**Hand-over note: laser tyre measuring station, after the visit to the test hall**

The customer runs a tyre test hall and checks mounted car and truck wheels for tread profile, run-out and sidewall shape. Today that is done with hand gauges and takes two people. They want one station that holds a wheel, turns it, and scans it with a laser.

**Wheels**
- Tyres from 550 to 1,600 mm across, up to 440 mm wide; wheels up to 250 kg.
- Centre bores from 56 mm up to the 281 mm of ISO 4107. Car hubs are 4 to 30 mm thick at the bore, truck discs 10 to 22 mm.
- Dished truck wheels have offsets from 0 to 120 mm.

**Measuring**
- Tread and both sidewalls, all the way round, in one mounting.
- Readings within 30 µm.
- Wheel speed at least 40 rpm.

**Handling**
- The hall's hoist delivers each wheel standing upright. From there one operator brings it to the station's axis and secures it without tools.
- No wheel may drop or come loose if power or air fails.
- The operator's hands must be safe while a wheel is raised or gripped. Emergency stops to ISO 13850.

**Site**
- Working space, with the largest wheel and everything extended: 3.3 m wide, 2.9 m deep, 2.2 m high.
- Mass up to 1,200 kg without a wheel, because of the fork truck.
- Supply: 400 V three-phase at 16 A, and air at 6 bar.
- Rubber dust, 10 to 35 °C, one shift.

**Volume:** six a year, built to order.

**Our means:** an ordinary special-machine builder's shop, with machining, sheet work, welding, assembly and some printing. Outside firms do castings, forgings, mouldings, extrusions, gears, heat treatment, grinding and coating.

The designer's answer:

## What the largest wheel asks for

A 250 kg wheel weighs 2.45 kN. With its mass at about 0.6 m radius, its inertia is 250 × 0.6² = 90 kg m². The laser measures from 45 mm off its window, and the window sits 82 mm from the swivel axis. The swivel axis must therefore stand at least 127 mm outside the tread and beside each sidewall.

## Getting one laser round a 1.6 m tyre

| Choice | Taken | Alternative | Why it loses |
|---|---|---|---|
| Wheel's position | Upright, horizontal spindle | Flat on a turntable | Tipping the wheel over takes up to 2.45 kN × 0.8 m = 2 kNm, and the head must work underneath |
| Sensing | One laser, two crossed slides, a swivel | Three lasers | Each needs its own radial and axial setting: six slides instead of three axes |
| Radial motion | The whole arm moves | Head runs along a fixed arm | An arm reaching to 165 mm from the spindle would block the way past a tread at 800 mm |
| Grip | Three jaws in the centre bore | Cone and hand nut | Needs a loose nut and a cone for each bore range, and holds by friction |
| Lift | Self-locking screw | Air cylinder | Sinks if a hose fails, so it needs a separate lock |
| Frame | Welded plate and tube | Casting | A pattern for six a year |

The spindle stands 1,165 mm above the floor on a box column 490 × 550 mm. A cantilever carries the axial beam 1,145 mm to the right, clear of the largest tyre. The axial stroke is 851 mm and the radial stroke 775 mm.

The slides work to within 10 mm of their buffers. Sidewalls can then be read from 305 to 882 mm off the column's face.

## Holding and turning the wheel

The outermost seat lies 684 mm off the column. The spindle's two 32016 taper roller bearings are 352 mm apart between their middles. The front one carries 2.45 × 691.5 / 352 = 4.8 kN. At that bearing the 80 mm shaft, bored 38.1 mm, sees 833 Nm / 47,700 mm³ = 17 MPa.

- **Drive:** 4.8 Nm × 20 × 3 = 288 Nm before losses, rated 250 Nm. The heaviest wheel reaches 49 rpm in 90 × 5.15 / 250 = 1.9 s.
- **Protection:** a torque limiter slips at 330 Nm. That puts 110 Nm on the 120 Nm gearbox and 330 / 0.0917 = 3.6 kN of belt pull, plus the slack side's tension, on output bearings rated 4.2 kN. Whether that tension keeps within the 0.6 kN left is still to be worked out.
- **Clamp:** 11 kN at the drawbar and 15° wedges give 11 / 3 / tan 15° = 13.7 kN per jaw before friction. I count on 5 kN. The hooks lean over the disc and draw it onto its seat. Check valves keep the cylinder shut if the air fails.
- **Seats:** there are three, at 50, 140 and 169 mm from the chuck's face, for flat truck discs, dished truck wheels and car wheels. Each jaw moves 16 mm; for other bores the top jaws are set out on 3 mm teeth, with two screws each.

## Bringing the wheel up

Six bars lie on an arc of 800 mm radius. The lift travels from -20 to +680 mm, and the cradle slides 450 mm by hand to clear the jaws.

- **Bars:** a small tyre rests on two. Half of 250 kg at the middle of a 965 mm span gives 296 Nm and about 100 MPa.
- **Forks:** with the cradle drawn out, the wheel's middle can lie 1,112 mm off the column. The wheel alone then gives each fork 1.28 kNm, under 70 MPa. Set against the uprights, a 440 mm wide wheel lies at 1,334 mm: 1.55 kNm, under 85 MPa. That is 204 mm ahead of the front feet, but the station's 921 kg hold it down if centred more than 250 × 204 / 921 = 55 mm behind them, as they are.
- **Rail strips past the forks:** the front blocks run 107 mm beyond the forks' ends. The wheel puts 1.63 kN on each, which is 174 Nm. Over 889 mm³ this is 196 MPa, ignoring the rail's help. The cradle's own weight adds about a quarter, so the strips are S355. With the wheel against the uprights it is 297 MPa, about 345 with the cradle, too near the yield point of 355: before release they must be made thicker, or a stop must hold the wheel back.
- **Cradle runners:** they reach 598 mm past the front blocks and carry half the wheel at that end, 613 N each. That is 367 Nm over 2,650 mm³, or 138 MPa, so they are S355 too; with the wheel against the uprights it is 199 MPa.
- **Screw:** wheel and lift, about 360 kg, weigh 3.5 kN; the drive is rated 5 kN. At a friction of 0.1 the Tr24×5 screw needs 9.6 Nm for 5 kN, and the geared motor gives 15 Nm. A safety nut follows the bronze nut.

## Keeping the laser true

Saddle, arm and head weigh about 52 kg. At full reach they bend the 203 × 127 × 6.35 mm beam by 510 N × 996³ / 3EI = 0.07 mm. That drop lies along the tread's tangent, so it hardly touches the radius. The beam's slope of 0.00011, times 235 mm of height, shifts sidewall readings by 0.026 mm. With the arm far to one side, its weight also twists the beam and shifts tread readings by about as much. Both errors repeat, so calibration on a master disc should remove them.

| Axis | Needs | Has |
|---|---|---|
| Axial | about 150 N for friction and 1 m/s² | 1,300 N; 20 × 5 ball screw, size 25 rails |
| Radial | about 150 N | 1,300 N; 16 × 5 ball screw, size 20 rails |
| Swivel | under 1 Nm, mostly cable drag | 7.8 Nm; 100:1 strain wave reducer |

The spindle's pad, the beam's pad and the lift's strips are milled in one holding after welding and stress relief.

## Making six a year

No piece carries its own tooling.

| Pieces | Material | Process and what it asks |
|---|---|---|
| Column, cantilever, feet | S235 plate | Laser-cut, welded; seats milled afterwards |
| Legs, beam, arm | S235 tube | Sawn, welded |
| Forks, runners, carriage bars | S355 | Sawn, welded; seats machined |
| Covers, hood, cabinet wall | DC01 sheet | Laser-cut, bent where needed |
| Duct, tray, chain carrier | Galvanised DX51D | Laser-cut, bent; no painting |
| Spindle, drawbar, spider | 42CrMo4 | Turned or milled; journals ground |
| Chuck body, nose flange | C45 | Turned; locating faces ground |
| Jaws | 16MnCr5 | Milled, case-hardened, ground |
| Saddle, nut housings, head blocks | 6061-T6 | Milled |
| Head cheeks and roof | 5052 sheet | Laser-cut |
| Grips, wear strip | Acetal | Turned or sawn bar |
| Belt cover | PA12 | Printed in one piece |

Motors, gearing, bearings, rails, screws, air cylinder, laser, chains and controls are bought.

## Leads and hoses

A wall and roof inside the column shut the electrical panel off from belt, grease and air. Fifteen leads cross the cantilever in an open duct. Eight go on through the axial chain, and most of those through the radial one. The button lead runs inside the right fork and under the cradle, out of the tyre's space.

## Building and servicing it

1. Weld, relieve, machine and paint the frame.
2. Preload the spindle cartridge on the bench and bolt it in. Fit drive, cylinder and chuck, then grind the top jaws in the chuck.
3. Fit lift and cradle.
4. Set the beam true to the spindle, bolt it, then ream and pin it.
5. Lower the finished arm onto the axial blocks.
6. Fit chains, panel and covers; calibrate.

The nose flange comes off for the front seal. Slotted plates tension both belts. A hatch in the column's left wall reaches the lift motor's plug.

## Verdict against the brief

- **Tyres 550 to 1,600 mm:** met, from about 500 mm. At 1,600 mm the swivel axis needs 927 mm of the usable 930 mm, so only 3 mm is spare; a tread that runs out further than that leaves the laser's range. If the customer expects such tyres, the radial stroke must grow; he is still to be asked.
- **440 mm wide, offsets 0 to 120 mm:** met on the truck seat, -5 to 130 mm.
- **Tread and both sidewalls in one mounting:** met; the swivel turns 95° each way.
- **250 kg:** not yet shown. The rail strips need the change above, and the grip is to be worked out: 5 kN per jaw against 2.45 kN × 120 mm = 294 Nm of tilt and the limiter's 330 Nm. The cradle's deflection, pushed in and drawn out, is to be tested.
- **Bores and thicknesses:** met by resetting the top jaws; 54 to 282 mm, car hubs 3 to 35 mm, truck discs 9 to 25 mm.
- **30 µm:** the sensor reads within 10 µm; the whole station is to be tested. From 10 to 35 °C the steel out to the swivel axis grows by 927 × 0.000012 × 25 = 0.28 mm, so radii need a temperature correction, which must still be added.
- **40 rpm:** met, 49 rpm.
- **One operator, no tools:** missed when the bore range changes, because the top jaws are then moved with a hexagon key. Before release, either the customer accepts the key there or the top jaws must be made to reset without one. Within one jaw setting it is met for wheels that stand by themselves. The cradle has no backrest, and with both hands on the lift's buttons he cannot steady a narrow wheel. Before release the cradle must be changed to keep every wheel upright by itself, so that none can topple onto him, and be tested with a narrow one. The model has neither change yet: its top jaws still need the key, and its cradle still lacks anything to keep a narrow wheel upright.
- **Power or air failure:** covered by the self-locking screw, brake and check valves; to be tested.
- **Safe hands and stops:** lift and clamp need two hands, and there are two emergency stops; to be tested to the standard. Nothing in the model keeps people off the turning wheel and moving arm yet: a fence or light curtain must be added.
- **Space:** met at 2.93 × 2.61 × 1.97 m.
- **1,200 kg:** to be weighed; estimated at 940 kg with a 19 kg wheel.
- **Supply:** met; 2.5 kW of the 11 kW available, and 6 bar.
- **Dust and temperature:** to be tested. The screws lie open, with wipers only on the rail blocks; they must get covers.
- **Six a year:** met without tooling.

design.py (build123d, millimetres) builds the pieces and their assembly, and ends with product, the parts list, where each made piece names the folder of its shop programs. Part 1 of 7:

FILE: design.py
"""Laser tyre measuring station for tyres to 1600 across and 440 wide: spindle with rim clamp, wheel lift, two crossed slides and a swivelling laser."""

import functools
import math
from collections import Counter

from build123d import *


# Stock sheet and plate
T2, T3, T5, T6, T10, T13, T19, T25 = 2.28, 3.04, 4.76, 6.35, 9.53, 12.7, 19.05, 25.4
# Stock tubes: width, height, wall, corner radius
LEG_TUBE = (127, 127, 6.35, 12.7)
BEAM_TUBE = (203.2, 127, 6.35, 12.7)
ARM_TUBE = (127, 127, 4.76, 9.5)
FORK_TUBE = (50.8, 63.5, 6.35, 9.5)
TIE_TUBE = (76.2, 50.8, 6.35, 9.5)
BAR_TUBE = (50.8, 25.4, 3.175, 5)
POST_TUBE = (50.8, 50.8, 3.175, 5)
CONDUIT_TUBE = (12.7, 12.7, 1.6, 2.5)
STUB_TUBE = (50.8, 50.8, 6.35, 9.5)
STRIP_BAR, STRIP = 12.7, 9.2  # rail strips: flat bar, and the seat as milled after welding; what is left beside it is the rail's shoulder
PAD = 6  # the seats of spindle and beam on the column's face, as milled after welding
LEAD_IN = 0.5
TIGHT, SLIDING = 0.02, 0.02  # interference and play of reamed, bored and ground fits

# Metric threads: pitch, clearance hole
PITCH = {3: 0.5, 4: 0.7, 5: 0.8, 6: 1, 8: 1.25, 10: 1.5, 12: 1.75, 16: 2, 20: 2.5}
CLEAR = {3: 3.4, 4: 4.5, 5: 5.5, 6: 6.6, 8: 9, 10: 11, 12: 13.5}
WASHER = {6: (6.4, 1.6), 10: (10.5, 2), 12: (13, 2.5)}  # ISO 7089: bore, thickness
CLINCH_HOLE = 8.7  # self-clinching nut M6


def grid(xs, ys):
    return [(x, y) for x in xs for y in ys]


def corners(x, y):
    return grid((-x, x), (-y, y))


def polar(radius, angle):
    return radius * math.cos(math.radians(angle)), radius * math.sin(math.radians(angle))


def bolt_circle(diameter, count, start=0):
    return [polar(diameter / 2, start + 360 * k / count) for k in range(count)]


def shifted(spots, x, y):
    return [(u + x, v + y) for u, v in spots]


# Profile rails HGR and blocks HGH-CA, sizes 20 and 25 at 60 pitch
RAIL_PITCH = 60
RAIL = {20: dict(width=20, height=17.5, screw=5, sink=(9.5, 8.5)), 25: dict(width=23, height=22, screw=6, sink=(11, 9))}
BLOCK = {20: dict(width=44, height=30, length=78, gap=4.6, screw=5, depth=6, holes=corners(18, 16)),
         25: dict(width=48, height=40, length=84, gap=5.5, screw=6, depth=8, holes=corners(17.5, 17.5))}


def rail_holes(length):
    count = int((length - 20) // RAIL_PITCH) + 1
    return [((length - RAIL_PITCH * (count - 1)) / 2 + RAIL_PITCH * k, 0) for k in range(count)]


# Servo flanges, 400 W and 1 kW
SERVO_400 = dict(square=60, pilot=50, holes=bolt_circle(70, 4, 45), screw=5, shaft=14, reach=30, length=110)
SERVO_1000 = dict(square=130, pilot=110, holes=bolt_circle(145, 4, 45), screw=8, shaft=22, reach=55, length=170)
SERVO_FLANGE, SERVO_PLUG, SHAFT_FLAT = 8, 15, 1
# Fixed bearing units FK12 and FK17
FK12 = dict(bore=12, pilot=36, depth=17, flange=10, round=54, square=44, holes=bolt_circle(44, 4, 45), screw=4, nut=8)
FK17 = dict(bore=17, pilot=50, depth=23, flange=22, round=77, square=61, holes=bolt_circle(62, 4, 45), screw=6, nut=13)
# Flanged nuts of the screws 20 x 5, 16 x 5 and Tr24x5
NUT_20 = dict(bore=20, body=36, length=41, flange=10, round=58, flats=44, holes=bolt_circle(47, 4, 45), screw=6)
NUT_16 = dict(bore=16, body=28, length=40, flange=10, round=48, flats=40, holes=bolt_circle(38, 4, 45), screw=5)
NUT_24 = dict(bore=24, body=32, length=32, flange=12, round=55, flats=55, holes=bolt_circle(43, 6), screw=6)
SCREW_LEAD = 5
SAFETY_NUT, WEAR_GAP, DOG = 25, 2.5, (6, 4)  # the nut that catches the lift if its bronze nut wears through
END_BEARING, END_JOURNAL = (12, 28, 8), 12.008  # 6001 on a k5 seat
END_BORE, END_SUNK, END_SEAT, END_EYE = END_BEARING[1] + SLIDING, 9, 10.5, 24  # the outer ring floats in its seat
SWITCH_LENGTH, SWITCH_GAP = 45, 2
SLIDE_BUFFER, SWITCH_EARLY = 15, 6  # the measuring slides work to within 10 of their buffers, and their limit switches trip 6 before them
SCALE, TRACK, SHOULDER = (10, 1.7), 4.5, 4  # each tape lies on a track that is milled with its rail's seat, beyond the shoulder
READER_HEIGHT, READER_EARS, READER_FOOT = 42, [(-18, 0), (18, 0)], 5  # it rides 1 over its scale

# Column and cantilever
COLUMN_X, COLUMN_BOTTOM, COLUMN_TOP, CROWN_X = 245, 80, 1335, 360
COLUMN_DEPTH = 550
INSIDE = COLUMN_DEPTH - 2 * T13
CANTILEVER_BOTTOM, CANTILEVER_TOP, CANTILEVER_END, KNEE_RADIUS = 810, 1090, 1330, 490
RIB_RADIUS, RIB_Y, RIB_TIP = 620, 80, 6
DOOR_X, DOOR_BOTTOM, DOOR_TOP, DOOR_LAP, GASKET, GASKET_FREE = 200, 215, 794, 25, 2, 3  # the gasket is squeezed by a third
DOOR_SCREWS = grid([DOOR_X + 12], [DOOR_BOTTOM + 30, (DOOR_BOTTOM + DOOR_TOP) / 2, DOOR_TOP - 30])
HINGE, HINGE_HALF, HINGE_PIN, HINGE_Z = 16, 40, (8, 25), (300, 710)
SERVICE_BOTTOM, SERVICE_TOP = 850, 1290  # opening to the spindle's drive
SERVICE_SCREWS = grid((-DOOR_X - 12, DOOR_X + 12), [SERVICE_BOTTOM, (SERVICE_BOTTOM + SERVICE_TOP) / 2, SERVICE_TOP])
LIFT_HATCH, LIFT_HATCH_AT = (140, 250), (115, 350)  # in the left wall, to the plugs of the lift's motor and lower switch
LIFT_HATCH_SCREWS = shifted(corners(LIFT_HATCH[0] / 2 - 15, LIFT_HATCH[1] / 2 + 12), *LIFT_HATCH_AT)
CABINET_Y, CABINET_TOP = 215, 803  # a wall and roof in the column shut the electrics off from belt, grease and air
ENTRY_AT, ENTRY_HOLE, ENTRY_PORTS = (170, 460), 100, grid(range(-40, 41, 16), range(-40, 41, 16))
HATCH_LEFT, HATCH_RIGHT, HATCH_BOTTOM, HATCH_TOP = 400, 1270, 860, 1040
HATCH_SCREWS = grid([HATCH_LEFT + (HATCH_RIGHT - HATCH_LEFT) * k / 3 for k in range(4)], (HATCH_BOTTOM - 12, HATCH_TOP + 12))
DUCT_SCREWS = [(313 + 146 * k, 840) for k in range(5)]
DUCT_LEFT, DUCT_LENGTH, DUCT_WIDTH, DUCT_HEIGHT, DUCT_BOTTOM = 285, 640, 180, 50, 821
EYE_BOLTS = [(305, 200), (-150, 300)]  # they lift the bare frame; the whole machine goes on forks under its legs
OUTLET_Y, OUTLET = 100, 56  # cable outlet in the cantilever's end
EARTH_AT, DOOR_EARTH, COVER_EARTH = (150, 450), (-150, 260), (520, 900)
PORT, TOP_PORT = 18, (-130, 170)  # holes for single leads

# Base
LEG_X, LEG_BOTTOM, LEG_FRONT, LEG_LENGTH = COLUMN_X + LEG_TUBE[0] / 2, 60, -1180, 2115
LEG_Z, LEG_OUTSIDE = LEG_BOTTOM + LEG_TUBE[1] / 2, COLUMN_X + LEG_TUBE[0]
CROSS_TUBE_Y = 850
FOOT_Y = (-1130, 885)
FOOT_PLATE_Z, FOOT_PLATE_WIDTH, FOOT_EDGE = 66, 76, 22
LONG_REACH, SHORT_REACH, GUSSET_HEIGHT = 170, 30, 95
FOOT_PAD, FOOT_HEIGHT = 100, 118
LASHING_Y, LASHING_Z = -1080, 150  # a ring hangs on the inner side of each leg

# Spindle; lengths along it run from the column's face toward the operator
SPINDLE_Z = 1165
BEARING_BORE, BEARING_OUTSIDE, BEARING_WIDTH, CUP_WIDTH = 80, 125, 29, 22  # 32016 X
CUP_SEAT = BEARING_OUTSIDE - 0.04  # P7
FRONT_SEAT, REAR_SEAT, SPACER = 330, 7, (88.9, 80.9)  # the spacer keeps within the 32016 X's abutment at its small face, clear of the cages
HOUSING_FRONT, HOUSING_REAR, HOUSING_OUTSIDE, HOUSING_PILOT, HOUSING_BORE = 367, -30, 175, 170, 114.3
FLANGE_OUTSIDE, FLANGE_FLATS, FLANGE_THICK, FLANGE_SCREWS = 300, 208, 22.5, [polar(125, side * angle) for side in (-1, 1) for angle in (45, 90, 135)]
CAP_OUTSIDE, CAP_THICK, CAP_SPIGOT, CAP_SCREWS = 168, 15, 5, bolt_circle(148, 6)
SEAL_BORE, SEAL_OUTSIDE, SEAL_WIDTH = 95, 120, 12
NOSE_BACK, NOSE_FACE, NOSE_FLANGE, NOSE_SPIGOT, SPIGOT_LENGTH, NOSE_SCREWS = 390, 415, 200, 140, 8, bolt_circle(170, 6)
SHAFT_END, SHAFT_SCREWS, SHAFT_SCREW_SINK, REAR_JOURNAL = 400, bolt_circle(66, 8), 11, BEARING_BORE - 0.03
LOCKNUT_AT, LOCKNUT_WIDTH = -50, 15  # KM16
ENCODER_AT, ENCODER_BORE, ENCODER_LENGTH, TETHER_RADIUS = -72, 70, 40, 112
PULLEY_AT, PULLEY_BORE, PULLEY_WIDTH, PULLEY_HUB = -120, 65, 38, 14
TAIL_THREAD, SPINDLE_TAIL, SPINDLE_BORE = 60, -198, 38.1
SLIP_BUSH, SLIP_LININGS, PULLEY_WEB = 90, 150, 12  # the pulley's web is squeezed between the linings of a slip hub
PULLEY_KEY = (18, 11, 7, 40)  # DIN 6885: width, height, depth in the shaft, length
KEY_AT = PULLEY_AT - 25
ADAPTER_AT = PULLEY_AT - PULLEY_WIDTH - PULLEY_HUB
NOSE_PLAY, WELD_CHAMFER = 0.04, 6
ADAPTER_LENGTH, ADAPTER_FLANGE, ADAPTER_PILOT, ADAPTER_SCREWS = 46, 16, 70, bolt_circle(108, 4, 45)
CYLINDER_AT, CYLINDER_LENGTH, UNION_LENGTH = ADAPTER_AT - ADAPTER_LENGTH, 145, 62
UNION_END = CYLINDER_AT - CYLINDER_LENGTH - UNION_LENGTH
UNION_SCREW, STAY_SCREWS = 18, [(0, 22), (0, 46)]
BELT_PITCH, BIG_TEETH, SMALL_TEETH, BELT_WIDTH, BELT_CENTRES = 8, 72, 24, 30, 281.4  # belt 960-8M-30
DRIVE_Z, DRIVE_PLATE_Y, DRIVE_PILLARS = SPINDLE_Z - BELT_CENTRES, 160, corners(85, 55)
GEARBOX_RATIO, GEARBOX_LENGTH, GEARBOX_PILOT, GEARBOX_SHAFT, GEARBOX_SCREWS = 20, 135, 68, 22, bolt_circle(80, 4, 45)  # B14 face of size 90; its reinforced output bearings carry the belt's pull

# Rim clamp. Heights run from the chuck's face, and the jaws' radii hold when they are drawn in
CHUCK_OUTSIDE, CHUCK_LENGTH, CHUCK_FLANGE, CHUCK_SINK, CHUCK_WELL = 270, 100, 40, 20, 72
CHUCK_FACE = NOSE_FACE + CHUCK_LENGTH
JAW_ANGLES = (90, 210, 330)
CHUCK_COVER, COVER_BORE, COVER_GAP = 12.4, 178, 0.8
COVER_CIRCLE, COVER_ANGLE = 236, 18  # a screw stands close by each side of each jaw
COVER_SCREWS = [polar(COVER_CIRCLE / 2, angle + side * COVER_ANGLE) for angle in JAW_ANGLES for side in (-1, 1)]
NIPPLES, GREASE_WAY = [polar(118, angle) for angle in JAW_ANGLES], (36, 122, 4, 1)  # the way under each jaw: from, to, width, depth
GROOVE_WIDTH, GROOVE_DEPTH, JAW_WIDTH, JAW_PLAY, JAW_ROOM = 50, 25, 30, 0.04, 0.08  # play of ground faces, and of the others
JAW_BASE, JAW_EDGE, JAW_TOP, JAW_TOP_END, GROOVE_CORNER = (27, 150), 1.5, 122, 128, 1.2
SERRATION_PITCH, SERRATION_TIP = 3, 0.9  # 3 x 60 degrees; the top jaws can be set out by 54
SERRATION_ROOT = SERRATION_PITCH / 4 * math.tan(math.radians(60))
T_SLOT, T_NUT, TOP_JAW_GROOVE = (12, 20, 12, 9), (18, 7, 42), 4  # throat, width, lip, room under it; width, thickness, length
TOP_JAW_NOSE, TOP_JAW_END, TOP_JAW_SCREWS, TOP_JAW_SINK = 1, 96, [(37, 0), (59, 0)], 12
HOOK_ANGLE, CAR_HOOK_ANGLE, LEAD_ANGLE = 35, 18, 30  # each hook leans over the disc, whatever its thickness, and draws it onto its seat
LEAD_SLOPE = math.tan(math.radians(LEAD_ANGLE))


def hook(neck, ramp, angle, land, top=None):
    """Corners (radius, height over its seat) of a hook: its neck, a ramp (from, to) that leans out, a land, and a lead-in up to its top."""
    low, high = ramp
    head = neck + (high - low) * math.tan(math.radians(angle))
    return [(neck, 0), (neck, low), (head, high), (head, land)] + ([(head - (top - land) * LEAD_SLOPE, top)] if top else [])


# Sidewalls are read from 305 to 882 off the column's face. A tyre 440 wide lies within that at offsets of -95 to 40 on the low seat, -5 to 130 on the truck seat
# and 25 to 155 on the car seat, which takes one of 305 from -45 on
LOW_SEAT, LOW_HOOK = 50, hook(126, (9, 25), HOOK_ANGLE, 27)  # on the jaw: flat discs with the 281 bore of ISO 4107
TRUCK_SEAT, TRUCK_HOOK = 140, hook(72, (9, 25), HOOK_ANGLE, 26, 29)  # on the top jaw: dished wheels, bores 170 to 282, discs 9 to 25 thick
CAR_SEAT, CAR_HOOK = TRUCK_SEAT + TRUCK_HOOK[-1][1], hook(16, (3, 35), CAR_HOOK_ANGLE, 36, 41)  # bores 54 to 170, steel discs and alloy hubs 3 to 35 thick
CAR_HOOK_ROOT = 2  # the slender hook's root is rounded, within the chamfer or drawn edge of a wheel's bore
WHEEL_FACE, WHEEL_BORE = CHUCK_FACE + CAR_SEAT, 65.1
WEDGE_ANGLE, WEDGE_STROKE, PIN_RADIUS, PIN_OPEN, WEDGE_PIN, SHOE, SHOE_CORNER = 15, 60, 65, 78, 16, 26, 5
CLAMP_DRAWN = 27.3  # how far the drawbar has gone when the hooks meet this wheel
WEDGE_SLOPE, CLAMP_RANGE = math.tan(math.radians(WEDGE_ANGLE)), (-CLAMP_DRAWN, WEDGE_STROKE - CLAMP_DRAWN)
JAW_OUT, PIN_AT = CLAMP_DRAWN * WEDGE_SLOPE, CHUCK_FACE + PIN_OPEN - CLAMP_DRAWN
SPIDER_THICK, SPIDER_ARM, SPIDER_RADIUS, SPIDER_SOCKET = 32, 60, 84, 8
DRAWBAR_GUIDE, ROD_AT = 34.5, CYLINDER_AT + 5 + CLAMP_RANGE[1]
DRAWBAR, PISTON, CYLINDER_HEAD = DRAWBAR_GUIDE - 0.03, 25, 27.5

# Lift
LIFT_DOWN, LIFT_UP = -20, 680
LIFT_RAIL_X, LIFT_RAIL_BOTTOM, LIFT_RAIL_LENGTH, LIFT_BLOCKS = 186, 160, 1140, (250, 555)
CARRIAGE_Y = -STRIP - BLOCK[25]["height"]
CARRIAGE_BAR, CARRIAGE_TOP = (50.8, 18.7), 605  # as milled
FORK_STRIP, CRADLE_RAIL_Z, FORK_END = (38.1, 15.875, 12.7), 208, -900  # strip: width, bar, seat as milled
FORK_TOP = CRADLE_RAIL_Z - FORK_STRIP[2]
FORK_Z, FORK_PORTS = FORK_TOP - FORK_TUBE[1] / 2, (-205, -670)  # the buttons' lead runs inside the right fork
FORK_BOTTOM, FORK_ROOT = FORK_TOP - FORK_TUBE[1], CARRIAGE_Y - CARRIAGE_BAR[1]
TIE_Z, TIE_LENGTH = 347, 2 * LIFT_RAIL_X - CARRIAGE_BAR[0]
LIFT_SCREW_X, LIFT_SCREW_Y = -105, CARRIAGE_Y - TIE_TUBE[0] / 2
GEARMOTOR_Z, GEARMOTOR_HEIGHT, WORM_OFFSET, GEARMOTOR_SCREWS = 152, 78, 40, corners(66, 58)
LIFT_PLUG = (165, 56)  # on the lift motor, behind the column's face and above its axis
THRUST_SCREWS = grid((-175, -85), (40, 110))
FORCE_SENSOR_AT, FORCE_SENSOR, FORCE_SENSOR_SCREWS = (-130, -5), (20, 70, 10), [(0, -25), (0, 25)]
LIFT_BUFFER_Y = CARRIAGE_Y - CARRIAGE_BAR[1] / 2
LOW_BUFFER, HIGH_BUFFER = 10, COLUMN_TOP - CARRIAGE_TOP - LIFT_UP
LIFT_SWITCHES = [(95, TIE_Z + LIFT_DOWN - 15), (-145, TIE_Z + LIFT_UP + 12)]

# Cradle: six bars on the arc of the largest tyre
TROUGH_RADIUS, TROUGH_Z, BAR_ANGLES = 800, 1045, [-30 + 12 * k for k in range(6)]
CRADLE_REAR, CRADLE_FRONT, CRADLE_STROKE = -190, -1155, 450  # drawn out, it holds a dished truck wheel clear of the jaws
RUNNER, RUNNER_BOTTOM = (50.8, 20), CRADLE_RAIL_Z + BLOCK[20]["height"]  # as milled
CRADLE_RAIL_Y, CRADLE_RAIL_LENGTH, OVERRUN = -186, 870, 10
CRADLE_BLOCKS = (CRADLE_RAIL_Y - OVERRUN - BLOCK[20]["length"] / 2, CRADLE_RAIL_Y - CRADLE_RAIL_LENGTH + OVERRUN + CRADLE_STROKE + BLOCK[20]["length"] / 2)
CRADLE_BUFFER, STOP_Z, STOP_WIDTH, STRIKER_Y = (20, 20, 14, 55), 170, 26, -290  # a striker on each runner meets shock absorbers on the fork's outer side
STOP_X, STOP_Y = FORK_TUBE[0] / 2 + STOP_WIDTH / 2 + 0.5, (STRIKER_Y + T19 / 2 + CRADLE_BUFFER[1], STRIKER_Y - T19 / 2 - CRADLE_STROKE - CRADLE_BUFFER[1])
STIFFENER_SCREWS = shifted([polar(800, side * a - 90) for side in (-1, 1) for a in (3, 9.5, 14.5, 21.5, 26.5)], 0, TROUGH_Z)
UPRIGHT_X, UPRIGHT_BOTTOM, UPRIGHT_TOP = 248, 298, 1148
UPRIGHT_Y = CRADLE_FRONT + POST_TUBE[1] / 2
UPRIGHT_SCREWS, NUT_PLATE_WIDTH, NUT_PLATE_TOP = grid((-14, 14), (314, 387, 460)), 40, 476
WEAR_STRIP, WEAR_STRIP_Z, WEAR_SCREWS = (436, 38.1, 15.875), 303, [(107 * (k - 1.5), 0) for k in range(4)]
BUTTON_Z, BUTTONS, BUTTON_PLATE_SCREWS = 718, [(0, 31), (0, 0), (0, -31)], [(0, -51), (0, 51)]
GUARD_WIDTH, GUARD_DEPTH, GUARD_HEIGHT, GRIP, GRIP_AT = 62, 107, 178, 22.225, (24, 91)  # the grips stand 42 clear, ahead of the uprights
GUARD_BACK = CRADLE_FRONT + POST_TUBE[1] - POST_TUBE[3]
# The buttons' leads stay out of the tyre's way: in a conduit beside the right runner, up through a bar into the upright's foot, and across behind the wear strip
CONDUIT_Y, CONDUIT_LENGTH, CONDUIT_Z = -440, 590, 246.5
BUSH_BORE, BUSH_FLANGE, BUSH_DEPTH = 7.7, 2, 8
CABLE_BAR, BAR_PORT, LEAD_Y = BAR_ANGLES[4], 22, CRADLE_FRONT + 33
LEAD_GROOVE, LEAD_GROOVE_Z = 5, 291.5

# Hood over the parked head
HOOD_LEFT, HOOD_RIGHT, HOOD_BOTTOM, HOOD_TOP = 354, 936, 1000, 1470
HOOD_WALL, HOOD_RETURN, HOOD_REACH, HOOD_LIP, SHELF_LEFT = 70, 43, 285, 48, 465
HOOD_EAVES, HOOD_CORNER, HOOD_SCREWS = 8, 25, grid((425, 865), (1022, 1066))

# Axial beam and slide
BEAM_X, BEAM_TOP = 1145, 993
BEAM_Z = BEAM_TOP - BEAM_TUBE[1] / 2
AXIAL_BACK, AXIAL_FORWARD = 46, -805
BEAM_FLANGE_THICK = 17  # as faced after welding
BEAM_START = PAD + BEAM_FLANGE_THICK
SADDLE_X, SADDLE = 1135, (240, 260, 38)
ARM_Y = -BEAM_START - SLIDE_BUFFER - AXIAL_BACK - SADDLE[1] / 2
BEAM_END = ARM_Y - SADDLE[1] / 2 + AXIAL_FORWARD - SLIDE_BUFFER
BEAM_LENGTH = -BEAM_END - T13 - BEAM_START
AXIAL_RAIL_X, AXIAL_RAIL_Y, AXIAL_RAIL_LENGTH, AXIAL_BLOCK_Y = 72, -25, 1135, 97
SADDLE_Z = BEAM_TOP + STRIP + BLOCK[25]["height"]
AXIAL_SCREW_Z = 1019
AXIAL_EYE = AXIAL_SCREW_Z - BEAM_Z
BEAM_FLANGE, BEAM_FLANGE_Z = (340, 260), 947
BEAM_BOLTS, BEAM_DOWELS = grid((-140, 140), (-85, 15, 115)), [(-140, -35), (140, 65)]
BEAM_PORT, BEAM_PORT_Z, BEAM_EARTH_Z = (120, 50), -15, -57
END_SCREWS, END_BUTTONS, TOWER_AT, TOWER_SCREWS = corners(83, 45), [(-53, -3), (-10, -3)], (60, 0), [(-20, 0), (20, 0)]
REAR_BUFFER_Z, FRONT_BUFFER = 1061 - BEAM_Z, (26, AXIAL_EYE - 11)
AXIAL_HOUSING, AXIAL_HOUSING_SCREWS = (72, 22, 40), corners(28, 10)
AXIAL_NUT_Y = -SADDLE[1] / 2 + AXIAL_HOUSING[2]
AXIAL_SWITCHES = [(28, ARM_Y + AXIAL_NUT_Y + AXIAL_BACK - SWITCH_EARLY), (28, BEAM_END + SLIDE_BUFFER + SWITCH_EARLY)]
BEAM_STRIP, AXIAL_SCALE_STRIP, AXIAL_SCALE_X = 31.75, 47.625, -47
BRACKET, BRACKET_SCREWS, BRACKET_SEAT, BRACKET_WINDOW = (100, 66, 80), corners(41, 18), 35, (44, 16)
COUPLING_AT, COUPLING_LENGTH = 27, 40
TRAY_LEFT, TRAY_RIGHT, TRAY_BOTTOM, TRAY_BACK, TRAY_FRONT = BEAM_X + BEAM_TUBE[0] / 2 + STUB_TUBE[0], 1410, 896, -100, -1130
STUB_Y, STUB_BOTTOM, STUB_LENGTH, STUB_SCREW_Z, STUB_SCREWS = (-200, -650, -1100), 945, 50, 970, (-10, 10)

# Radial arm and slide
RADIAL_IN, RADIAL_OUT = -305, 470
SADDLE_TOP = SADDLE_Z + SADDLE[2]
CHANNEL_WIDTH, CHANNEL_DEPTH = 56, 10
ARM_BOTTOM = SADDLE_TOP + BLOCK[20]["height"] + STRIP
ARM_Z, ARM_TOP = ARM_BOTTOM + ARM_TUBE[1] / 2, ARM_BOTTOM + ARM_TUBE[1]
ARM_LEFT, ARM_RIGHT = 610, 1610
RADIAL_RAIL_Y, RADIAL_RAIL_X, RADIAL_RAIL_LENGTH, RADIAL_BLOCK_X, ARM_STRIP_X = 50, 550, 1020, 55, 534
RADIAL_HOUSING, RADIAL_HOUSING_FOOT, RADIAL_HOUSING_SCREWS = (54, 19, 40), 22, corners(21, 12)
RADIAL_SCREW_Z = SADDLE_TOP - CHANNEL_DEPTH + RADIAL_HOUSING_FOOT
RADIAL_EYE = RADIAL_SCREW_Z - ARM_Z
RADIAL_PITCH, RADIAL_TEETH, RADIAL_BELT_WIDTH, RADIAL_CENTRES, RADIAL_PULLEY = 5, 20, 15, 90, 21  # belt 280-5M-15
END_BLOCK_FACE = SADDLE_X - SADDLE[0] / 2 - SLIDE_BUFFER - RADIAL_OUT
BOSS_FACE = SADDLE_X + SADDLE[0] / 2 + SLIDE_BUFFER - RADIAL_IN
END_BLOCK, END_BLOCK_SCREWS = (110, 62, 20), [(0, -45), (0, 45)]
MOTOR_PLATE, MOTOR_PLATE_BOTTOM, MOTOR_PLATE_SCREWS, FK_SUNK = 10, -141, corners(49, 49), 20
BELT_COVER, BELT_COVER_WALL, BELT_COVER_SCREWS = 35, 3, (0, -110)
TENSIONER, TENSIONER_SCREWS, TENSION_TRAVEL, PULLEY_OUT = (112, 72), corners(46, 20), 4, 17.5  # the motor's plate slides to tension the belt
SADDLE_BUFFER = (-42, 26)
RADIAL_SWITCHES = [(SADDLE_X - end + side * (RADIAL_HOUSING[2] / 2 - SWITCH_EARLY), -20) for end, side in ((RADIAL_OUT, -1), (RADIAL_IN, 1))]
ARM_STRIP, RADIAL_SCALE_STRIP = 25.4, 50.8
RADIAL_SCALE_Y, RADIAL_READER_X, SCALE_SPARE = 21, 75, 30  # each tape runs on so far past both ends of its stroke
ARM_PORT_X, ARM_PORTS = 835, (-17, 17)
POST_X, POST_WIDTH, POST_TOP, POST_Y, POST_SCREWS = 1072, 62, 1398, -128, [(0, -104), (0, -84)]
CARRIER_Y, CARRIER_WIDTH, CARRIER_TOP, CARRIER_ANCHOR, CARRIER_SCREWS = -105, 50, 1050, 66, grid((-14, 14), (1070,))

# Head
SWIVEL_X, SWIVEL_RANGE, SWIVEL_RATIO = 470, 95, 100
HEAD_LEFT, HEAD_RIGHT, HEAD_TOP, HEAD_FLOOR = 428, 734, 1275, 12
CHEEK_AT, CHEEK_DOWEL, CHEEK_NUT_PLATE = (690, 1203), (627, 1180), (90, 66)
CHEEK_SCREWS = shifted(corners(31, 24), *CHEEK_AT)
HEAD_TIE_X, HEAD_TIE, HEAD_TIE_BOTTOM, HEAD_TIE_SCREWS, ROOF_SCREWS = 577, 25, 1200, (1214, 1254), [(0, -30), (0, 30)]
FLOOR_SCREWS = grid((546, 598), (-RADIAL_RAIL_Y, RADIAL_RAIL_Y))
REDUCER_PILOT, REDUCER_OUTSIDE, REDUCER_LENGTH, REDUCER_FACE = 56, 73, 47, 15
REDUCER_SCREWS, OUTPUT_SCREWS, FLAT_MOTOR_SCREWS, OUTPUT_PILOT = bolt_circle(65, 6, 30), bolt_circle(23, 6), bolt_circle(65, 4, 45), 11
PLUG_ANGLE, RISER_RADIUS, RISER_GROOVE, RISER_HOLE = 30, 64, 10, 14  # the swivel motor's cable rises in a groove of the end block and through the floor
RISER = polar(RISER_RADIUS, PLUG_ANGLE)
LASER, LASER_FRONT, LASER_SCREWS = (97, 75, 33), -82, [(-74, -30), (-74, 30), (6, -30), (6, 30)]
SWIVEL_PLATE, SWIVEL_BOSS = 9.5, 4.6
SWIVEL_PLATE_TOP = SPINDLE_Z - LASER[2] / 2
SWIVEL_PIN, SWIVEL_STOPS = (-48, 0), [polar(48, 180 + side * (SWIVEL_RANGE + 11)) for side in (-1, 1)]
DRUM, DRUM_NECK, DRUM_SCREWS = (84, 42), 34, [(0, -32), (0, 32)]
STOP_BOX_X, STOP_BOX, STOP_BOX_SCREWS = 526, 64, [(0, -22), (0, 22)]
SPLITTER_X, SPLITTER_SCREWS = 580, [(0, -28), (0, 28)]

# Energy chains, pitch 46; the one under the cradle is half that size
LINK, LINK_HEIGHT, LINK_WIDTH, LINK_INSIDE, LINK_BEND = 46, 32, 52, 38, 45
ANCHOR_SCREWS, ANCHOR_FLOOR = [(LINK / 2, -10), (LINK / 2, 10)], 3
LIFT_CHAIN_X, LIFT_CHAIN_Z, AXIAL_CHAIN_X = 132, 627, 1338
LIFT_CHAIN_Y = CARRIAGE_Y - TIE_TUBE[0] - T5 - LINK_HEIGHT / 2
LIFT_CHAIN_PORT, LIFT_LEADS = (LIFT_CHAIN_X, 520), {"buttons": (-3, 7), "cradle switch": (5, 4)}  # place across the chain, and diameter
SMALL, CRADLE_CHAIN_X, CRADLE_CHAIN_Y, CHAIN_SHELF = 0.5, 142, -543, (124, 190, -583, -250)
TIE_CLIPS, CLIP_EYE = (-60, 60), 6.5
OUTLET_Z = TRAY_BOTTOM + T2 + LINK_HEIGHT / 2
# The cables in the axial chain: place across it and up from its middle, and diameter
LANES = {"radial": (12, 3, 9), "laser": (3, 3, 5), "swivel": (-4, 3, 7), "signals": (-12, 3, 6), "axial scale": (8, -6, 4), "radial scale": (-8, -6, 4), "earth": (0, -6, 4), "stop": (-14, -6, 4)}


def pivots(headings):
    spots = [(0, 0)]
    for heading in headings:
        spots += shifted([polar(LINK, heading)], *spots[-1])
    return spots


def chain_headings(name, travel=0):
    """Headings of a chain's links: it leaves its fixed end, turns evenly through a loop and runs back to its moving end."""
    count, lean = CHAIN[name][:2]
    along, span, travel = [length / CHAIN_SIZE[name] for length in (*CHAIN[name][2:], travel)]

    def shape(start, bend):
        return [min(180, max(0, (k + 0.5 - start) * bend) - lean * min(1, (k + 1) / 2)) for k in range(count)]

    start, bend = (count + (along + travel) / LINK - 5) / 2, 36
    for _ in range(200):
        u, v = pivots(shape(start, bend))[-1]
        start, bend = start + (along + travel - u) / (3 * LINK), bend * (1 + (v - span) / (2 * span + 200))
    return shape(start, bend)


# Each chain: links, the rise of its first run, and where its moving end lies along and across that run
CHAIN = {"lift": (15, 0, -7 * LINK, -LIFT_CHAIN_Y - LINK_HEIGHT / 2), "axial": (16, 0, -9 * LINK, CARRIER_TOP - TRAY_BOTTOM - T2),
         "radial": (19, 17, -130, POST_TOP - T6 - LINK_HEIGHT - ARM_TOP), "cradle": (17, 0, 10 * SMALL * LINK, 62.5)}
CHAIN_SIZE, HANGING_ENDS = {name: SMALL if name == "cradle" else 1 for name in CHAIN}, ("radial", "cradle")  # these ends are screwed on from the loop's inside
POST_ANCHOR = 11
RADIAL_ANCHOR_X = POST_X + POST_ANCHOR + CHAIN["radial"][2]
AXIAL_ANCHOR_Y = ARM_Y + CARRIER_Y - CARRIER_ANCHOR + CHAIN["axial"][2]
LIFT_ANCHOR_Z = LIFT_CHAIN_Z + CHAIN["lift"][2] - LINK / 2
ANCHOR_HOLES = shifted(ANCHOR_SCREWS, -LINK / 2, 0)
SMALL_ANCHOR_SCREWS = [(SMALL * u, SMALL * v) for u, v in ANCHOR_SCREWS]
CRADLE_ANCHOR_Y, CRADLE_ANCHOR_Z = CRADLE_CHAIN_Y + CHAIN["cradle"][2] - SMALL * LINK / 2, FORK_BOTTOM + SMALL * LINK_HEIGHT + CHAIN["cradle"][3]

# Signal tower
TOWER, TOWER_OUT, TOWER_POLE, TOWER_BASE_Z, TOWER_BASE, TOWER_LENS, TOWER_RING = 70, 75, 25, 1315, 126, 54, 11

# Electrical panel, seen from the rear door
PANEL_Y, PANEL_Z, PANEL, PANEL_PILLARS = 250, 515, (390, 550), corners(180, 260)
DRIVE_ROW, DRIVE_SPOTS, DRIVE_EARS, DRIVE_BOX = 150, [-140 + 70 * k for k in range(5)], [(0, -88), (0, 88)], (52, 160, 140)
DIN_ROWS, DIN_LENGTH, DIN_SCREWS = (-30, -180), 360, [(-172, 0), (172, 0)]
DRIVE_SOCKETS = {name: 26 * k - 65 for k, name in enumerate(("power", "24 V", "bus", "torque off", "scale", "motor"))}
VALVE_RAIL_AT, VALVE_RAIL, VALVE_RAIL_SCREWS = (-155, 420), 110, [(-47, 0), (47, 0)]  # on the cabinet's roof
MODULES = {"Power supply": (-130, 0, (60, 124, 120)), "Controller": (-25, 0, (140, 100, 90)), "Input output block": (92, 0, (84, 100, 70)),
           "Safety relay": (150, 0, (23, 100, 114)), "Breaker": (-137, 1, (54, 90, 70)), "Fuse module": (-97, 1, (22, 90, 70)), "First contactor": (-61, 1, (45, 78, 90)),
           "Second contactor": (-14, 1, (45, 78, 90)), "Terminal block": (56, 1, (90, 56, 48)), "Two hand relay": (125, 1, (23, 100, 114)),
           "Pressure switch": (-22, 2, (22, 70, 45)), "Clamp valve": (12, 2, (32, 110, 60))}
INLET_AT, INLET_SCREWS, AIR_AT, AIR_SCREWS, DATA_AT, MAIN_SWITCH_AT = (295, 1020), corners(30, 30), (275, 900), [(-28, 12), (28, 12)], (335, 920), (295, 1200)
FAN_Z, FAN_SCREWS, FILTER_Z, VENT_Z = 330, corners(52.5, 52.5), 700, 1100

# The wheel on the spindle: 205/60 R16 on a 6.5J rim, offset 45, five holes on 120
TYRE_RADIUS, TYRE_WIDTH, RIM_SEAT, RIM_FLANGE, RIM_WIDTH, WHEEL_OFFSET = 326, 205, 203, 221, 165, 45
RIM_LEDGE, VALVE_RADIUS = 70, 188
WHEEL_OFF = 350  # it is off the jaws after 41, and so far it can go before the uprights must move too

UP, DOWN, LEFT, RIGHT, FRONT, BACK = (0, 0, 1), (0, 0, -1), (-1, 0, 0), (1, 0, 0), (0, -1, 0), (0, 1, 0)
STANDING, HANGING = (Align.CENTER, Align.CENTER, Align.MIN), (Align.CENTER, Align.CENTER, Align.MAX)
FLIP, CENTRE = Rot(180, 0, 0), [(0, 0)]


# ---------------------------------------------------------------- features


def on(point, normal, x=None):
    """A place whose z is the normal; on upright faces its y points up."""
    return Location(Plane(point, x_dir=x or {FRONT: RIGHT, BACK: LEFT, RIGHT: BACK, LEFT: FRONT}.get(normal, RIGHT), z_dir=normal))


def spread(place, spots, z=0, turn=Location()):
    return [place * Pos(x, y, z) * turn for x, y in spots]


def piece(make):
    """Builds a piece once and names it after its function."""
    @functools.cache
    @functools.wraps(make)
    def named():
        part = make()
        part.label = make.__name__[5:].replace("_", " ").capitalize()
        return part
    return named


def outline(*points):
    """A sketch through corners (x, y) or (x, y, radius)."""
    with BuildSketch(mode=Mode.PRIVATE) as sketch:
        with BuildLine():
            if any(len(p) > 2 for p in points):
                FilletPolyline(*[p[:2] for p in points], radius=[p[2] if len(p) > 2 else 0 for p in points], close=True)
            else:
                Polyline(*points, close=True)
        make_face()
    return sketch.sketch


def frame(left, right, bottom, top, radius=0):
    return outline(*[(x, y, radius) if radius else (x, y) for x, y in ((left, bottom), (right, bottom), (right, top), (left, top))])


def mirrored(*half):
    return outline(*half, *[(-p[0], *p[1:]) for p in reversed(half)])


def section(*points):
    """The half section of a round piece through corners (radius, z) or (radius, z, chamfer), to revolve about z."""
    spots = []
    for k, (r, z, *edge) in enumerate(points):
        for other in (points[k - 1], points[(k + 1) % len(points)]) if edge else ():
            way = Vector(other[0] - r, other[1] - z).normalized() * edge[0]
            spots.append((r + way.X, z + way.Y))
        spots += [] if edge else [(r, z)]
    return Plane.XZ * outline(*spots)


def ring(outside, bore, low, high, edge=0):
    edge = (edge,) if edge else ()
    return section((bore / 2, low, *edge * bool(bore)), (outside / 2, low, *edge), (outside / 2, high, *edge), (bore / 2, high, *edge * bool(bore)))


def folded(path, thickness, radius=None):
    """The section of a bent sheet that lies left of the path; inside radii are 1.3 x the thickness, unless given."""
    points, radius = [Vector(*p) for p in path], radius or round(1.3 * thickness)
    normals = [Vector(a.Y - b.Y, b.X - a.X).normalized() for a, b in zip(points, points[1:])]
    near, far = [], []
    for k, point in enumerate(points):
        a, b = normals[max(k - 1, 0)], normals[min(k, len(normals) - 1)]
        turn, other = a.cross(b).Z, point + (a + b) * (thickness / (1 + a.dot(b)))
        near.append((point.X, point.Y, *([radius + thickness * (turn > 0)] if abs(turn) > 0.01 else [])))
        far.append((other.X, other.Y, *([radius + thickness * (turn < 0)] if abs(turn) > 0.01 else [])))
    return outline(*near, *reversed(far))


def face_at(at):
    return at if isinstance(at, Location) else Pos(0, 0, at)


def drill(diameter, spots, at, depth):
    """Holes that go down from a face, which is given by its height or as a place."""
    with Locations(*spread(face_at(at), spots)):
        Cylinder(diameter / 2, depth, align=HANGING, mode=Mode.SUBTRACT)


def cut(tool, spots, at):
    with Locations(*spread(face_at(at), spots)):
        add(Solid.revolve(tool.face(), 360, Axis.Z), mode=Mode.SUBTRACT)


def tap_blind(size, spots, at, depth):
    core, floor = round(size - PITCH[size] + 0.01, 1) / 2, depth + 2 * PITCH[size]
    cut(section((0, 0), (size / 2, 0), (size / 2, -depth), (core, -depth), (core, -floor), (0, -floor - 0.6 * core)), spots, at)


def counterbore(size, spots, at, depth, sunk):
    drill(CLEAR[size], spots, at, depth)
    drill({4: 8, 5: 10, 6: 11, 10: 18, 12: 20}[size], spots, at, sunk)


def countersink(size, spots, at, depth):
    head = 2.24 * size / 2
    cut(section((0, 0), (head, 0), (CLEAR[size] / 2, CLEAR[size] / 2 - head), (CLEAR[size] / 2, -depth), (0, -depth)), spots, at)


def seat(diameter, spots, at, depth):
    """A bored or reamed hole with a lead-in."""
    r = diameter / 2
    cut(section((0, 0), (r + LEAD_IN, 0), (r, -LEAD_IN), (r, -depth), (0, -depth)), spots, at)


def boss(diameter, spots, at, height):
    with Locations(*spread(face_at(at), spots)):
        Cylinder(diameter / 2, height, align=STANDING)


def block(size, at=(0, 0, 0), mode=Mode.ADD):
    with Locations(at):
        Box(*size, align=STANDING, mode=mode)


def lay(sketch, low, high, mode=Mode.ADD):
    """Extrudes a flat sketch between two heights."""
    extrude(Pos(0, 0, low) * sketch, amount=high - low, dir=UP, mode=mode)


def tube_section(width, height, wall, radius):
    with BuildSketch(mode=Mode.PRIVATE) as sketch:
        RectangleRounded(width, height, radius)
        RectangleRounded(width - 2 * wall, height - 2 * wall, radius - wall, mode=Mode.SUBTRACT)
    return sketch.sketch


def wall_of(tube, side):
    """A side of a tube that runs along z; holes in it are given as (across, along)."""
    across = {RIGHT: BACK, LEFT: FRONT, BACK: LEFT, FRONT: RIGHT}[side]
    return on(tuple(Vector(side[0] * tube[0] / 2, side[1] * tube[1] / 2)), side, across)


def slot(length, width, at, angle=0):
    with BuildSketch(mode=Mode.PRIVATE) as sketch:
        with Locations(*at):
            SlotOverall(length, width, rotation=angle)
    return sketch.sketch


def plain_plate(length, width, thickness):
    with BuildPart() as plate:
        block((length, width, thickness))
    return plate.part


def plain_ring(outside, bore, length, edge=0):
    with BuildPart() as part:
        revolve(ring(outside, bore, 0, length, edge))
    return part.part


# ---------------------------------------------------------------- frame


def frame_outline():
    return outline((-COLUMN_X, COLUMN_BOTTOM), (COLUMN_X, COLUMN_BOTTOM), (COLUMN_X, CANTILEVER_BOTTOM, KNEE_RADIUS), (CANTILEVER_END, CANTILEVER_BOTTOM),
                   (CANTILEVER_END, CANTILEVER_TOP), (CROWN_X, CANTILEVER_TOP), (CROWN_X, COLUMN_TOP), (-COLUMN_X, COLUMN_TOP))


def centred(size, x, y, radius):
    return frame(x - size[0] / 2, x + size[0] / 2, y - size[1] / 2, y + size[1] / 2, radius)


def beam_openings(x, y, thickness):
    """For the axial motor and the cables, about the beam's middle."""
    lay(centred((BRACKET[0] + 10, BRACKET[1] + 10), x, y + AXIAL_EYE, 6), 0, thickness, Mode.SUBTRACT)
    lay(frame(x - BEAM_PORT[0] / 2, x + BEAM_PORT[0] / 2, y + BEAM_EARTH_Z - 15, y + BEAM_PORT_Z + BEAM_PORT[1] / 2, 15), 0, thickness, Mode.SUBTRACT)


def flange_outline():
    with BuildSketch(mode=Mode.PRIVATE) as sketch:
        Circle(FLANGE_OUTSIDE / 2)
        Rectangle(FLANGE_FLATS, FLANGE_OUTSIDE + 2, mode=Mode.INTERSECT)  # the flats clear the lift's chain
    return sketch.sketch


@piece
def make_spindle_pad():
    with BuildPart() as pad:
        lay(flange_outline(), 0, PAD)
        seat(HOUSING_PILOT + 0.1, CENTRE, PAD, PAD)
        drill(CLEAR[12], FLANGE_SCREWS, PAD, PAD)
    return pad.part


@piece
def make_beam_pad():
    with BuildPart() as pad:
        lay(centred(BEAM_FLANGE, 0, BEAM_FLANGE_Z - BEAM_Z, 6), 0, PAD)
        beam_openings(0, 0, PAD)
        drill(CLEAR[12], BEAM_BOLTS, PAD, PAD)
        drill(CLEAR[10], BEAM_DOWELS, PAD, PAD)
    return pad.part


@piece
def make_front_plate():
    with BuildPart() as plate:
        lay(frame_outline(), 0, T13)
        drill(HOUSING_PILOT + 3, [(0, SPINDLE_Z)], T13, T13)
        drill(12, shifted(FLANGE_SCREWS, 0, SPINDLE_Z) + shifted(BEAM_BOLTS, BEAM_X, BEAM_Z) + LIFT_SWITCHES, T13, T13)
        seat(10 - TIGHT, shifted(BEAM_DOWELS, BEAM_X, BEAM_Z), T13, T13)
        beam_openings(BEAM_X, BEAM_Z, T13)
        drill(124, [(LIFT_SCREW_X + WORM_OFFSET, GEARMOTOR_Z)], T13, T13)  # the lift motor passes here
        drill(8, shifted(GEARMOTOR_SCREWS, LIFT_SCREW_X + WORM_OFFSET, GEARMOTOR_Z), T13, T13)
        drill(22, [LIFT_CHAIN_PORT], T13, T13)
        drill(8, HOOD_SCREWS, T13, T13)
        drill(CLEAR[6], DUCT_SCREWS, T13, T13)
        drill(4, [(LIFT_CHAIN_X + v, LIFT_CHAIN_Z - LINK / 2) for _, v in ANCHOR_HOLES], T13, T13)
    return plate.part


@piece
def make_rear_plate():
    with BuildPart() as plate:
        lay(frame_outline(), 0, T13)
        lay(frame(-DOOR_X, DOOR_X, DOOR_BOTTOM, DOOR_TOP, 15), 0, T13, Mode.SUBTRACT)
        lay(frame(-DOOR_X, DOOR_X, SERVICE_BOTTOM, SERVICE_TOP, 15), 0, T13, Mode.SUBTRACT)
        lay(frame(HATCH_LEFT, HATCH_RIGHT, HATCH_BOTTOM, HATCH_TOP, 15), 0, T13, Mode.SUBTRACT)
        drill(6, DOOR_SCREWS + SERVICE_SCREWS + HATCH_SCREWS, T13, T13)
        for at in (INLET_AT, MAIN_SWITCH_AT):
            drill(54, [at], T13, T13)
            drill(5, shifted(INLET_SCREWS, *at), T13, T13)
        drill(5, shifted(AIR_SCREWS, *AIR_AT), T13, T13)
        drill(17, [AIR_AT], T13, T13)
        drill(16, [DATA_AT], T13, T13)
    return plate.part


@piece
def make_left_wall():
    """x and y are the frame's y and z."""
    with BuildPart() as wall:
        lay(frame(T13, COLUMN_DEPTH - T13, COLUMN_BOTTOM, COLUMN_TOP - T13), 0, T10)
        lay(centred(LIFT_HATCH, *LIFT_HATCH_AT, 15), 0, T10, Mode.SUBTRACT)
        drill(6, LIFT_HATCH_SCREWS, T10, T10)
    return wall.part


@piece
def make_right_wall():
    return plain_plate(INSIDE, CANTILEVER_BOTTOM - COLUMN_BOTTOM, T10)


@piece
def make_crown_wall():
    return plain_plate(INSIDE, COLUMN_TOP - T13 - CANTILEVER_TOP, T10)


@piece
def make_column_floor():
    with BuildPart() as plate:
        block((2 * (COLUMN_X - T10), INSIDE, T10))
        drill(6, shifted([EARTH_AT], 0, -COLUMN_DEPTH / 2), T10, T10)
    return plate.part


@piece
def make_column_top():
    with BuildPart() as plate:
        lay(frame(-COLUMN_X, CROWN_X, T13, COLUMN_DEPTH - T13), 0, T13)
        drill(17.5, EYE_BOLTS, T13, T13)
        drill(PORT, [TOP_PORT], T13, T13)
        drill(12, THRUST_SCREWS, T13, T13)
        drill(6, shifted(STAY_SCREWS, 0, -UNION_END), T13, T13)
    return plate.part


@piece
def make_cantilever_floor():
    return plain_plate(CANTILEVER_END - COLUMN_X, INSIDE, T10)


@piece
def make_cantilever_top():
    return plain_plate(CANTILEVER_END - CROWN_X, INSIDE, T10)


@piece
def make_cantilever_end():
    with BuildPart() as plate:
        lay(frame(T13, COLUMN_DEPTH - T13, CANTILEVER_BOTTOM, CANTILEVER_TOP), 0, T10)
        drill(OUTLET, [(OUTLET_Y, OUTLET_Z)], T10, T10)
    return plate.part


@piece
def make_knee_rib():
    reach = RIB_RADIUS - math.sqrt(RIB_RADIUS**2 - (RIB_RADIUS - RIB_TIP) ** 2)
    with BuildPart() as rib:
        with BuildSketch():
            Polygon((0, 0), (0, -reach), (reach, -reach), (reach, 0), align=None)
            with Locations((RIB_RADIUS, -RIB_RADIUS)):
                Circle(RIB_RADIUS, mode=Mode.SUBTRACT)
        extrude(amount=T10)
    return rib.part


@piece
def make_leg():
    with BuildPart() as leg:
        lay(tube_section(*LEG_TUBE), 0, LEG_LENGTH)
    return leg.part


def vented_tube(tube, length):
    with BuildPart() as part:
        lay(tube_section(*tube), 0, length)
        drill(4.5, [(0, length / 2)], wall_of(tube, FRONT), tube[2])  # vent for welding
    return part.part


@piece
def make_cross_tube():
    return vented_tube(LEG_TUBE, 2 * COLUMN_X)


def foot_plate(reach):
    with BuildPart() as plate:
        half = FOOT_PLATE_WIDTH / 2
        lay(outline((0, -half), (reach + FOOT_EDGE, -half, 4), (reach + FOOT_EDGE, half, 4), (0, half)), 0, T19)
        drill(20, [(reach, 0)], T19, T19)
    return plate.part


@piece
def make_long_foot_plate():
    return foot_plate(LONG_REACH)


@piece
def make_short_foot_plate():
    return foot_plate(SHORT_REACH)


def gusset(width, height, toe, top):
    with BuildPart() as plate:
        lay(outline((0, 0), (width, 0), (width, toe), (top, height), (0, height)), 0, T10)
    return plate.part


@piece
def make_long_gusset():
    return gusset(LONG_REACH + FOOT_EDGE - 8, GUSSET_HEIGHT, 6, 8)


@piece
def make_short_gusset():
    return gusset(SHORT_REACH + FOOT_EDGE - 8, GUSSET_HEIGHT, 6, 24)

def strip_bar(length, width, size, bar=STRIP_BAR, seat_at=STRIP, wide=None):
    """The rail lies on the seat, against the shoulder on its +y side; a wide bar goes on beyond that as the track of a scale."""
    edge, far = RAIL[size]["width"] / 2, (wide or width) - width / 2
    lay(frame(0, length, -width / 2, far), 0, bar)
    lay(frame(0, length, -width / 2, edge), seat_at, bar, Mode.SUBTRACT)
    if wide:
        lay(frame(0, length, edge + SHOULDER, far), TRACK, bar, Mode.SUBTRACT)


def rail_strip(length, width, size, bar=STRIP_BAR, seat_at=STRIP, wide=None):
    with BuildPart() as strip:
        strip_bar(length, width, size, bar, seat_at, wide)
        drill(RAIL[size]["screw"], rail_holes(length), seat_at, seat_at)
    return strip.part


@piece
def make_lift_strip():
    return rail_strip(LIFT_RAIL_LENGTH, 31.75, 25)


def pillar(diameter, length, screw):
    with BuildPart() as part:
        revolve(ring(diameter, 0, 0, length))
        tap_blind(screw, CENTRE, length, 2 * screw + 3)
    return part.part


@piece
def make_drive_pillar():
    return pillar(25.4, DRIVE_PLATE_Y - T13, 10)


@piece
def make_panel_pillar():
    return pillar(19.05, PANEL_Y - CABINET_Y - T3, 8)


@piece
def make_encoder_pillar():
    return pillar(15.875, -ENCODER_AT - T13, 6)


@piece
def make_stop_lug():
    with BuildPart() as lug:
        lay(outline((-25, -LIFT_BUFFER_Y), (-25, -20, 8), (25, -20, 8), (25, -LIFT_BUFFER_Y)), 0, T19)
        drill(6, CENTRE, T19, T19)
    return lug.part


def door_outline(bottom, top):
    return frame(-DOOR_X - DOOR_LAP, DOOR_X + DOOR_LAP, bottom - DOOR_LAP, top + DOOR_LAP, 10)


def vents(*heights):
    lay(slot(90, 6, grid([0], [z + 11 * k for z in heights for k in range(-4, 5)])), 0, T3, Mode.SUBTRACT)


@piece
def make_rear_door():
    with BuildPart() as door:
        lay(door_outline(DOOR_BOTTOM, DOOR_TOP), 0, T3)
        drill(CLEAR[6], DOOR_SCREWS + [DOOR_EARTH], T3, T3)
        drill(CLEAR[4], shifted(FAN_SCREWS, 0, FAN_Z) + shifted(FAN_SCREWS, 0, FILTER_Z), T3, T3)
        vents(FAN_Z, FILTER_Z)
    return door.part


@piece
def make_service_cover():  # the fixed guard of belt and cylinder
    with BuildPart() as cover:
        lay(door_outline(SERVICE_BOTTOM, SERVICE_TOP), 0, T3)
        drill(CLEAR[6], SERVICE_SCREWS, T3, T3)
        vents(VENT_Z)
    return cover.part


@piece
def make_lift_cover():
    with BuildPart() as cover:
        lay(centred([side + 2 * DOOR_LAP for side in LIFT_HATCH], *LIFT_HATCH_AT, 10), 0, T3)
        drill(CLEAR[6], LIFT_HATCH_SCREWS, T3, T3)
    return cover.part


@piece
def make_cabinet_wall():
    """x and y are the frame's y and z."""
    half, roof = COLUMN_X - T10, on((0, CABINET_TOP, 0), BACK, UP)
    with BuildPart() as wall:
        lay(folded([(COLUMN_DEPTH - T13, CABINET_TOP), (CABINET_Y, CABINET_TOP), (CABINET_Y, COLUMN_BOTTOM + T10)], T3), -half, half)
        extrude(Plane(roof) * centred((ENTRY_HOLE, ENTRY_HOLE), *ENTRY_AT, 5), amount=-T3, mode=Mode.SUBTRACT)
        drill(4, shifted(VALVE_RAIL_SCREWS, *VALVE_RAIL_AT), roof, T3)
    return wall.part


@piece
def make_cantilever_cover():
    with BuildPart() as cover:
        lay(frame(HATCH_LEFT - DOOR_LAP, HATCH_RIGHT + DOOR_LAP, HATCH_BOTTOM - DOOR_LAP, HATCH_TOP + DOOR_LAP, 10), 0, T3)
        drill(CLEAR[6], HATCH_SCREWS + [COVER_EARTH], T3, T3)
    return cover.part


@piece
def make_cable_duct():
    with BuildPart() as duct:
        lay(folded([(0, DUCT_HEIGHT), (0, 0), (DUCT_WIDTH, 0), (DUCT_WIDTH, DUCT_HEIGHT)], T3), 0, DUCT_LENGTH)
        drill(CLINCH_HOLE, [(x - DUCT_LEFT, z - DUCT_BOTTOM) for x, z in DUCT_SCREWS], on((0, 0, 0), LEFT, UP), T3)
    return duct.part


@piece
def make_electrical_panel():
    with BuildPart() as panel:
        lay(centred(PANEL, 0, 0, 6), 0, T5)
        drill(CLEAR[8], PANEL_PILLARS, T5, T5)
        drill(4, [(x, DRIVE_ROW + v) for x in DRIVE_SPOTS for _, v in DRIVE_EARS] + [(u, y) for y in DIN_ROWS for u, _ in DIN_SCREWS], T5, T5)
    return panel.part


# ---------------------------------------------------------------- hood; its plan lies in xy, with the frame's face at y = 0


ROOF_RIM = [(HOOD_LEFT - HOOD_EAVES, 0), (HOOD_LEFT - HOOD_EAVES, -HOOD_REACH), (HOOD_RIGHT + HOOD_EAVES, -HOOD_REACH), (HOOD_RIGHT + HOOD_EAVES, 0)]
SHELF_RIM = [(SHELF_LEFT, -HOOD_REACH), *ROOF_RIM[2:]]


def rounded(rim):
    return [rim[0], *[(*corner, HOOD_CORNER + T3) for corner in rim[1:-1]], rim[-1]]


def skirt(rim):
    """A strip that is bent round the rim of a sheet which lies from z = -T3 to 0, and welded under it."""
    with BuildPart() as strip:
        lay(folded(rim, T3, HOOD_CORNER), -HOOD_LIP, -T3)
    return strip.part


@piece
def make_hood_back():
    with BuildPart() as hood:
        lay(folded([(HOOD_RIGHT - HOOD_RETURN, -HOOD_WALL), (HOOD_RIGHT, -HOOD_WALL), (HOOD_RIGHT, 0), (HOOD_LEFT, 0), (HOOD_LEFT, -HOOD_WALL),
                    (HOOD_LEFT + HOOD_RETURN, -HOOD_WALL)], T3), 0, HOOD_TOP - HOOD_BOTTOM)
        drill(CLEAR[8], shifted(HOOD_SCREWS, 0, -HOOD_BOTTOM), on((0, -T3, 0), FRONT), T3)
    return hood.part


@piece
def make_hood_roof():
    with BuildPart() as roof:
        lay(outline(*rounded(ROOF_RIM)), -T3, 0)
    return roof.part
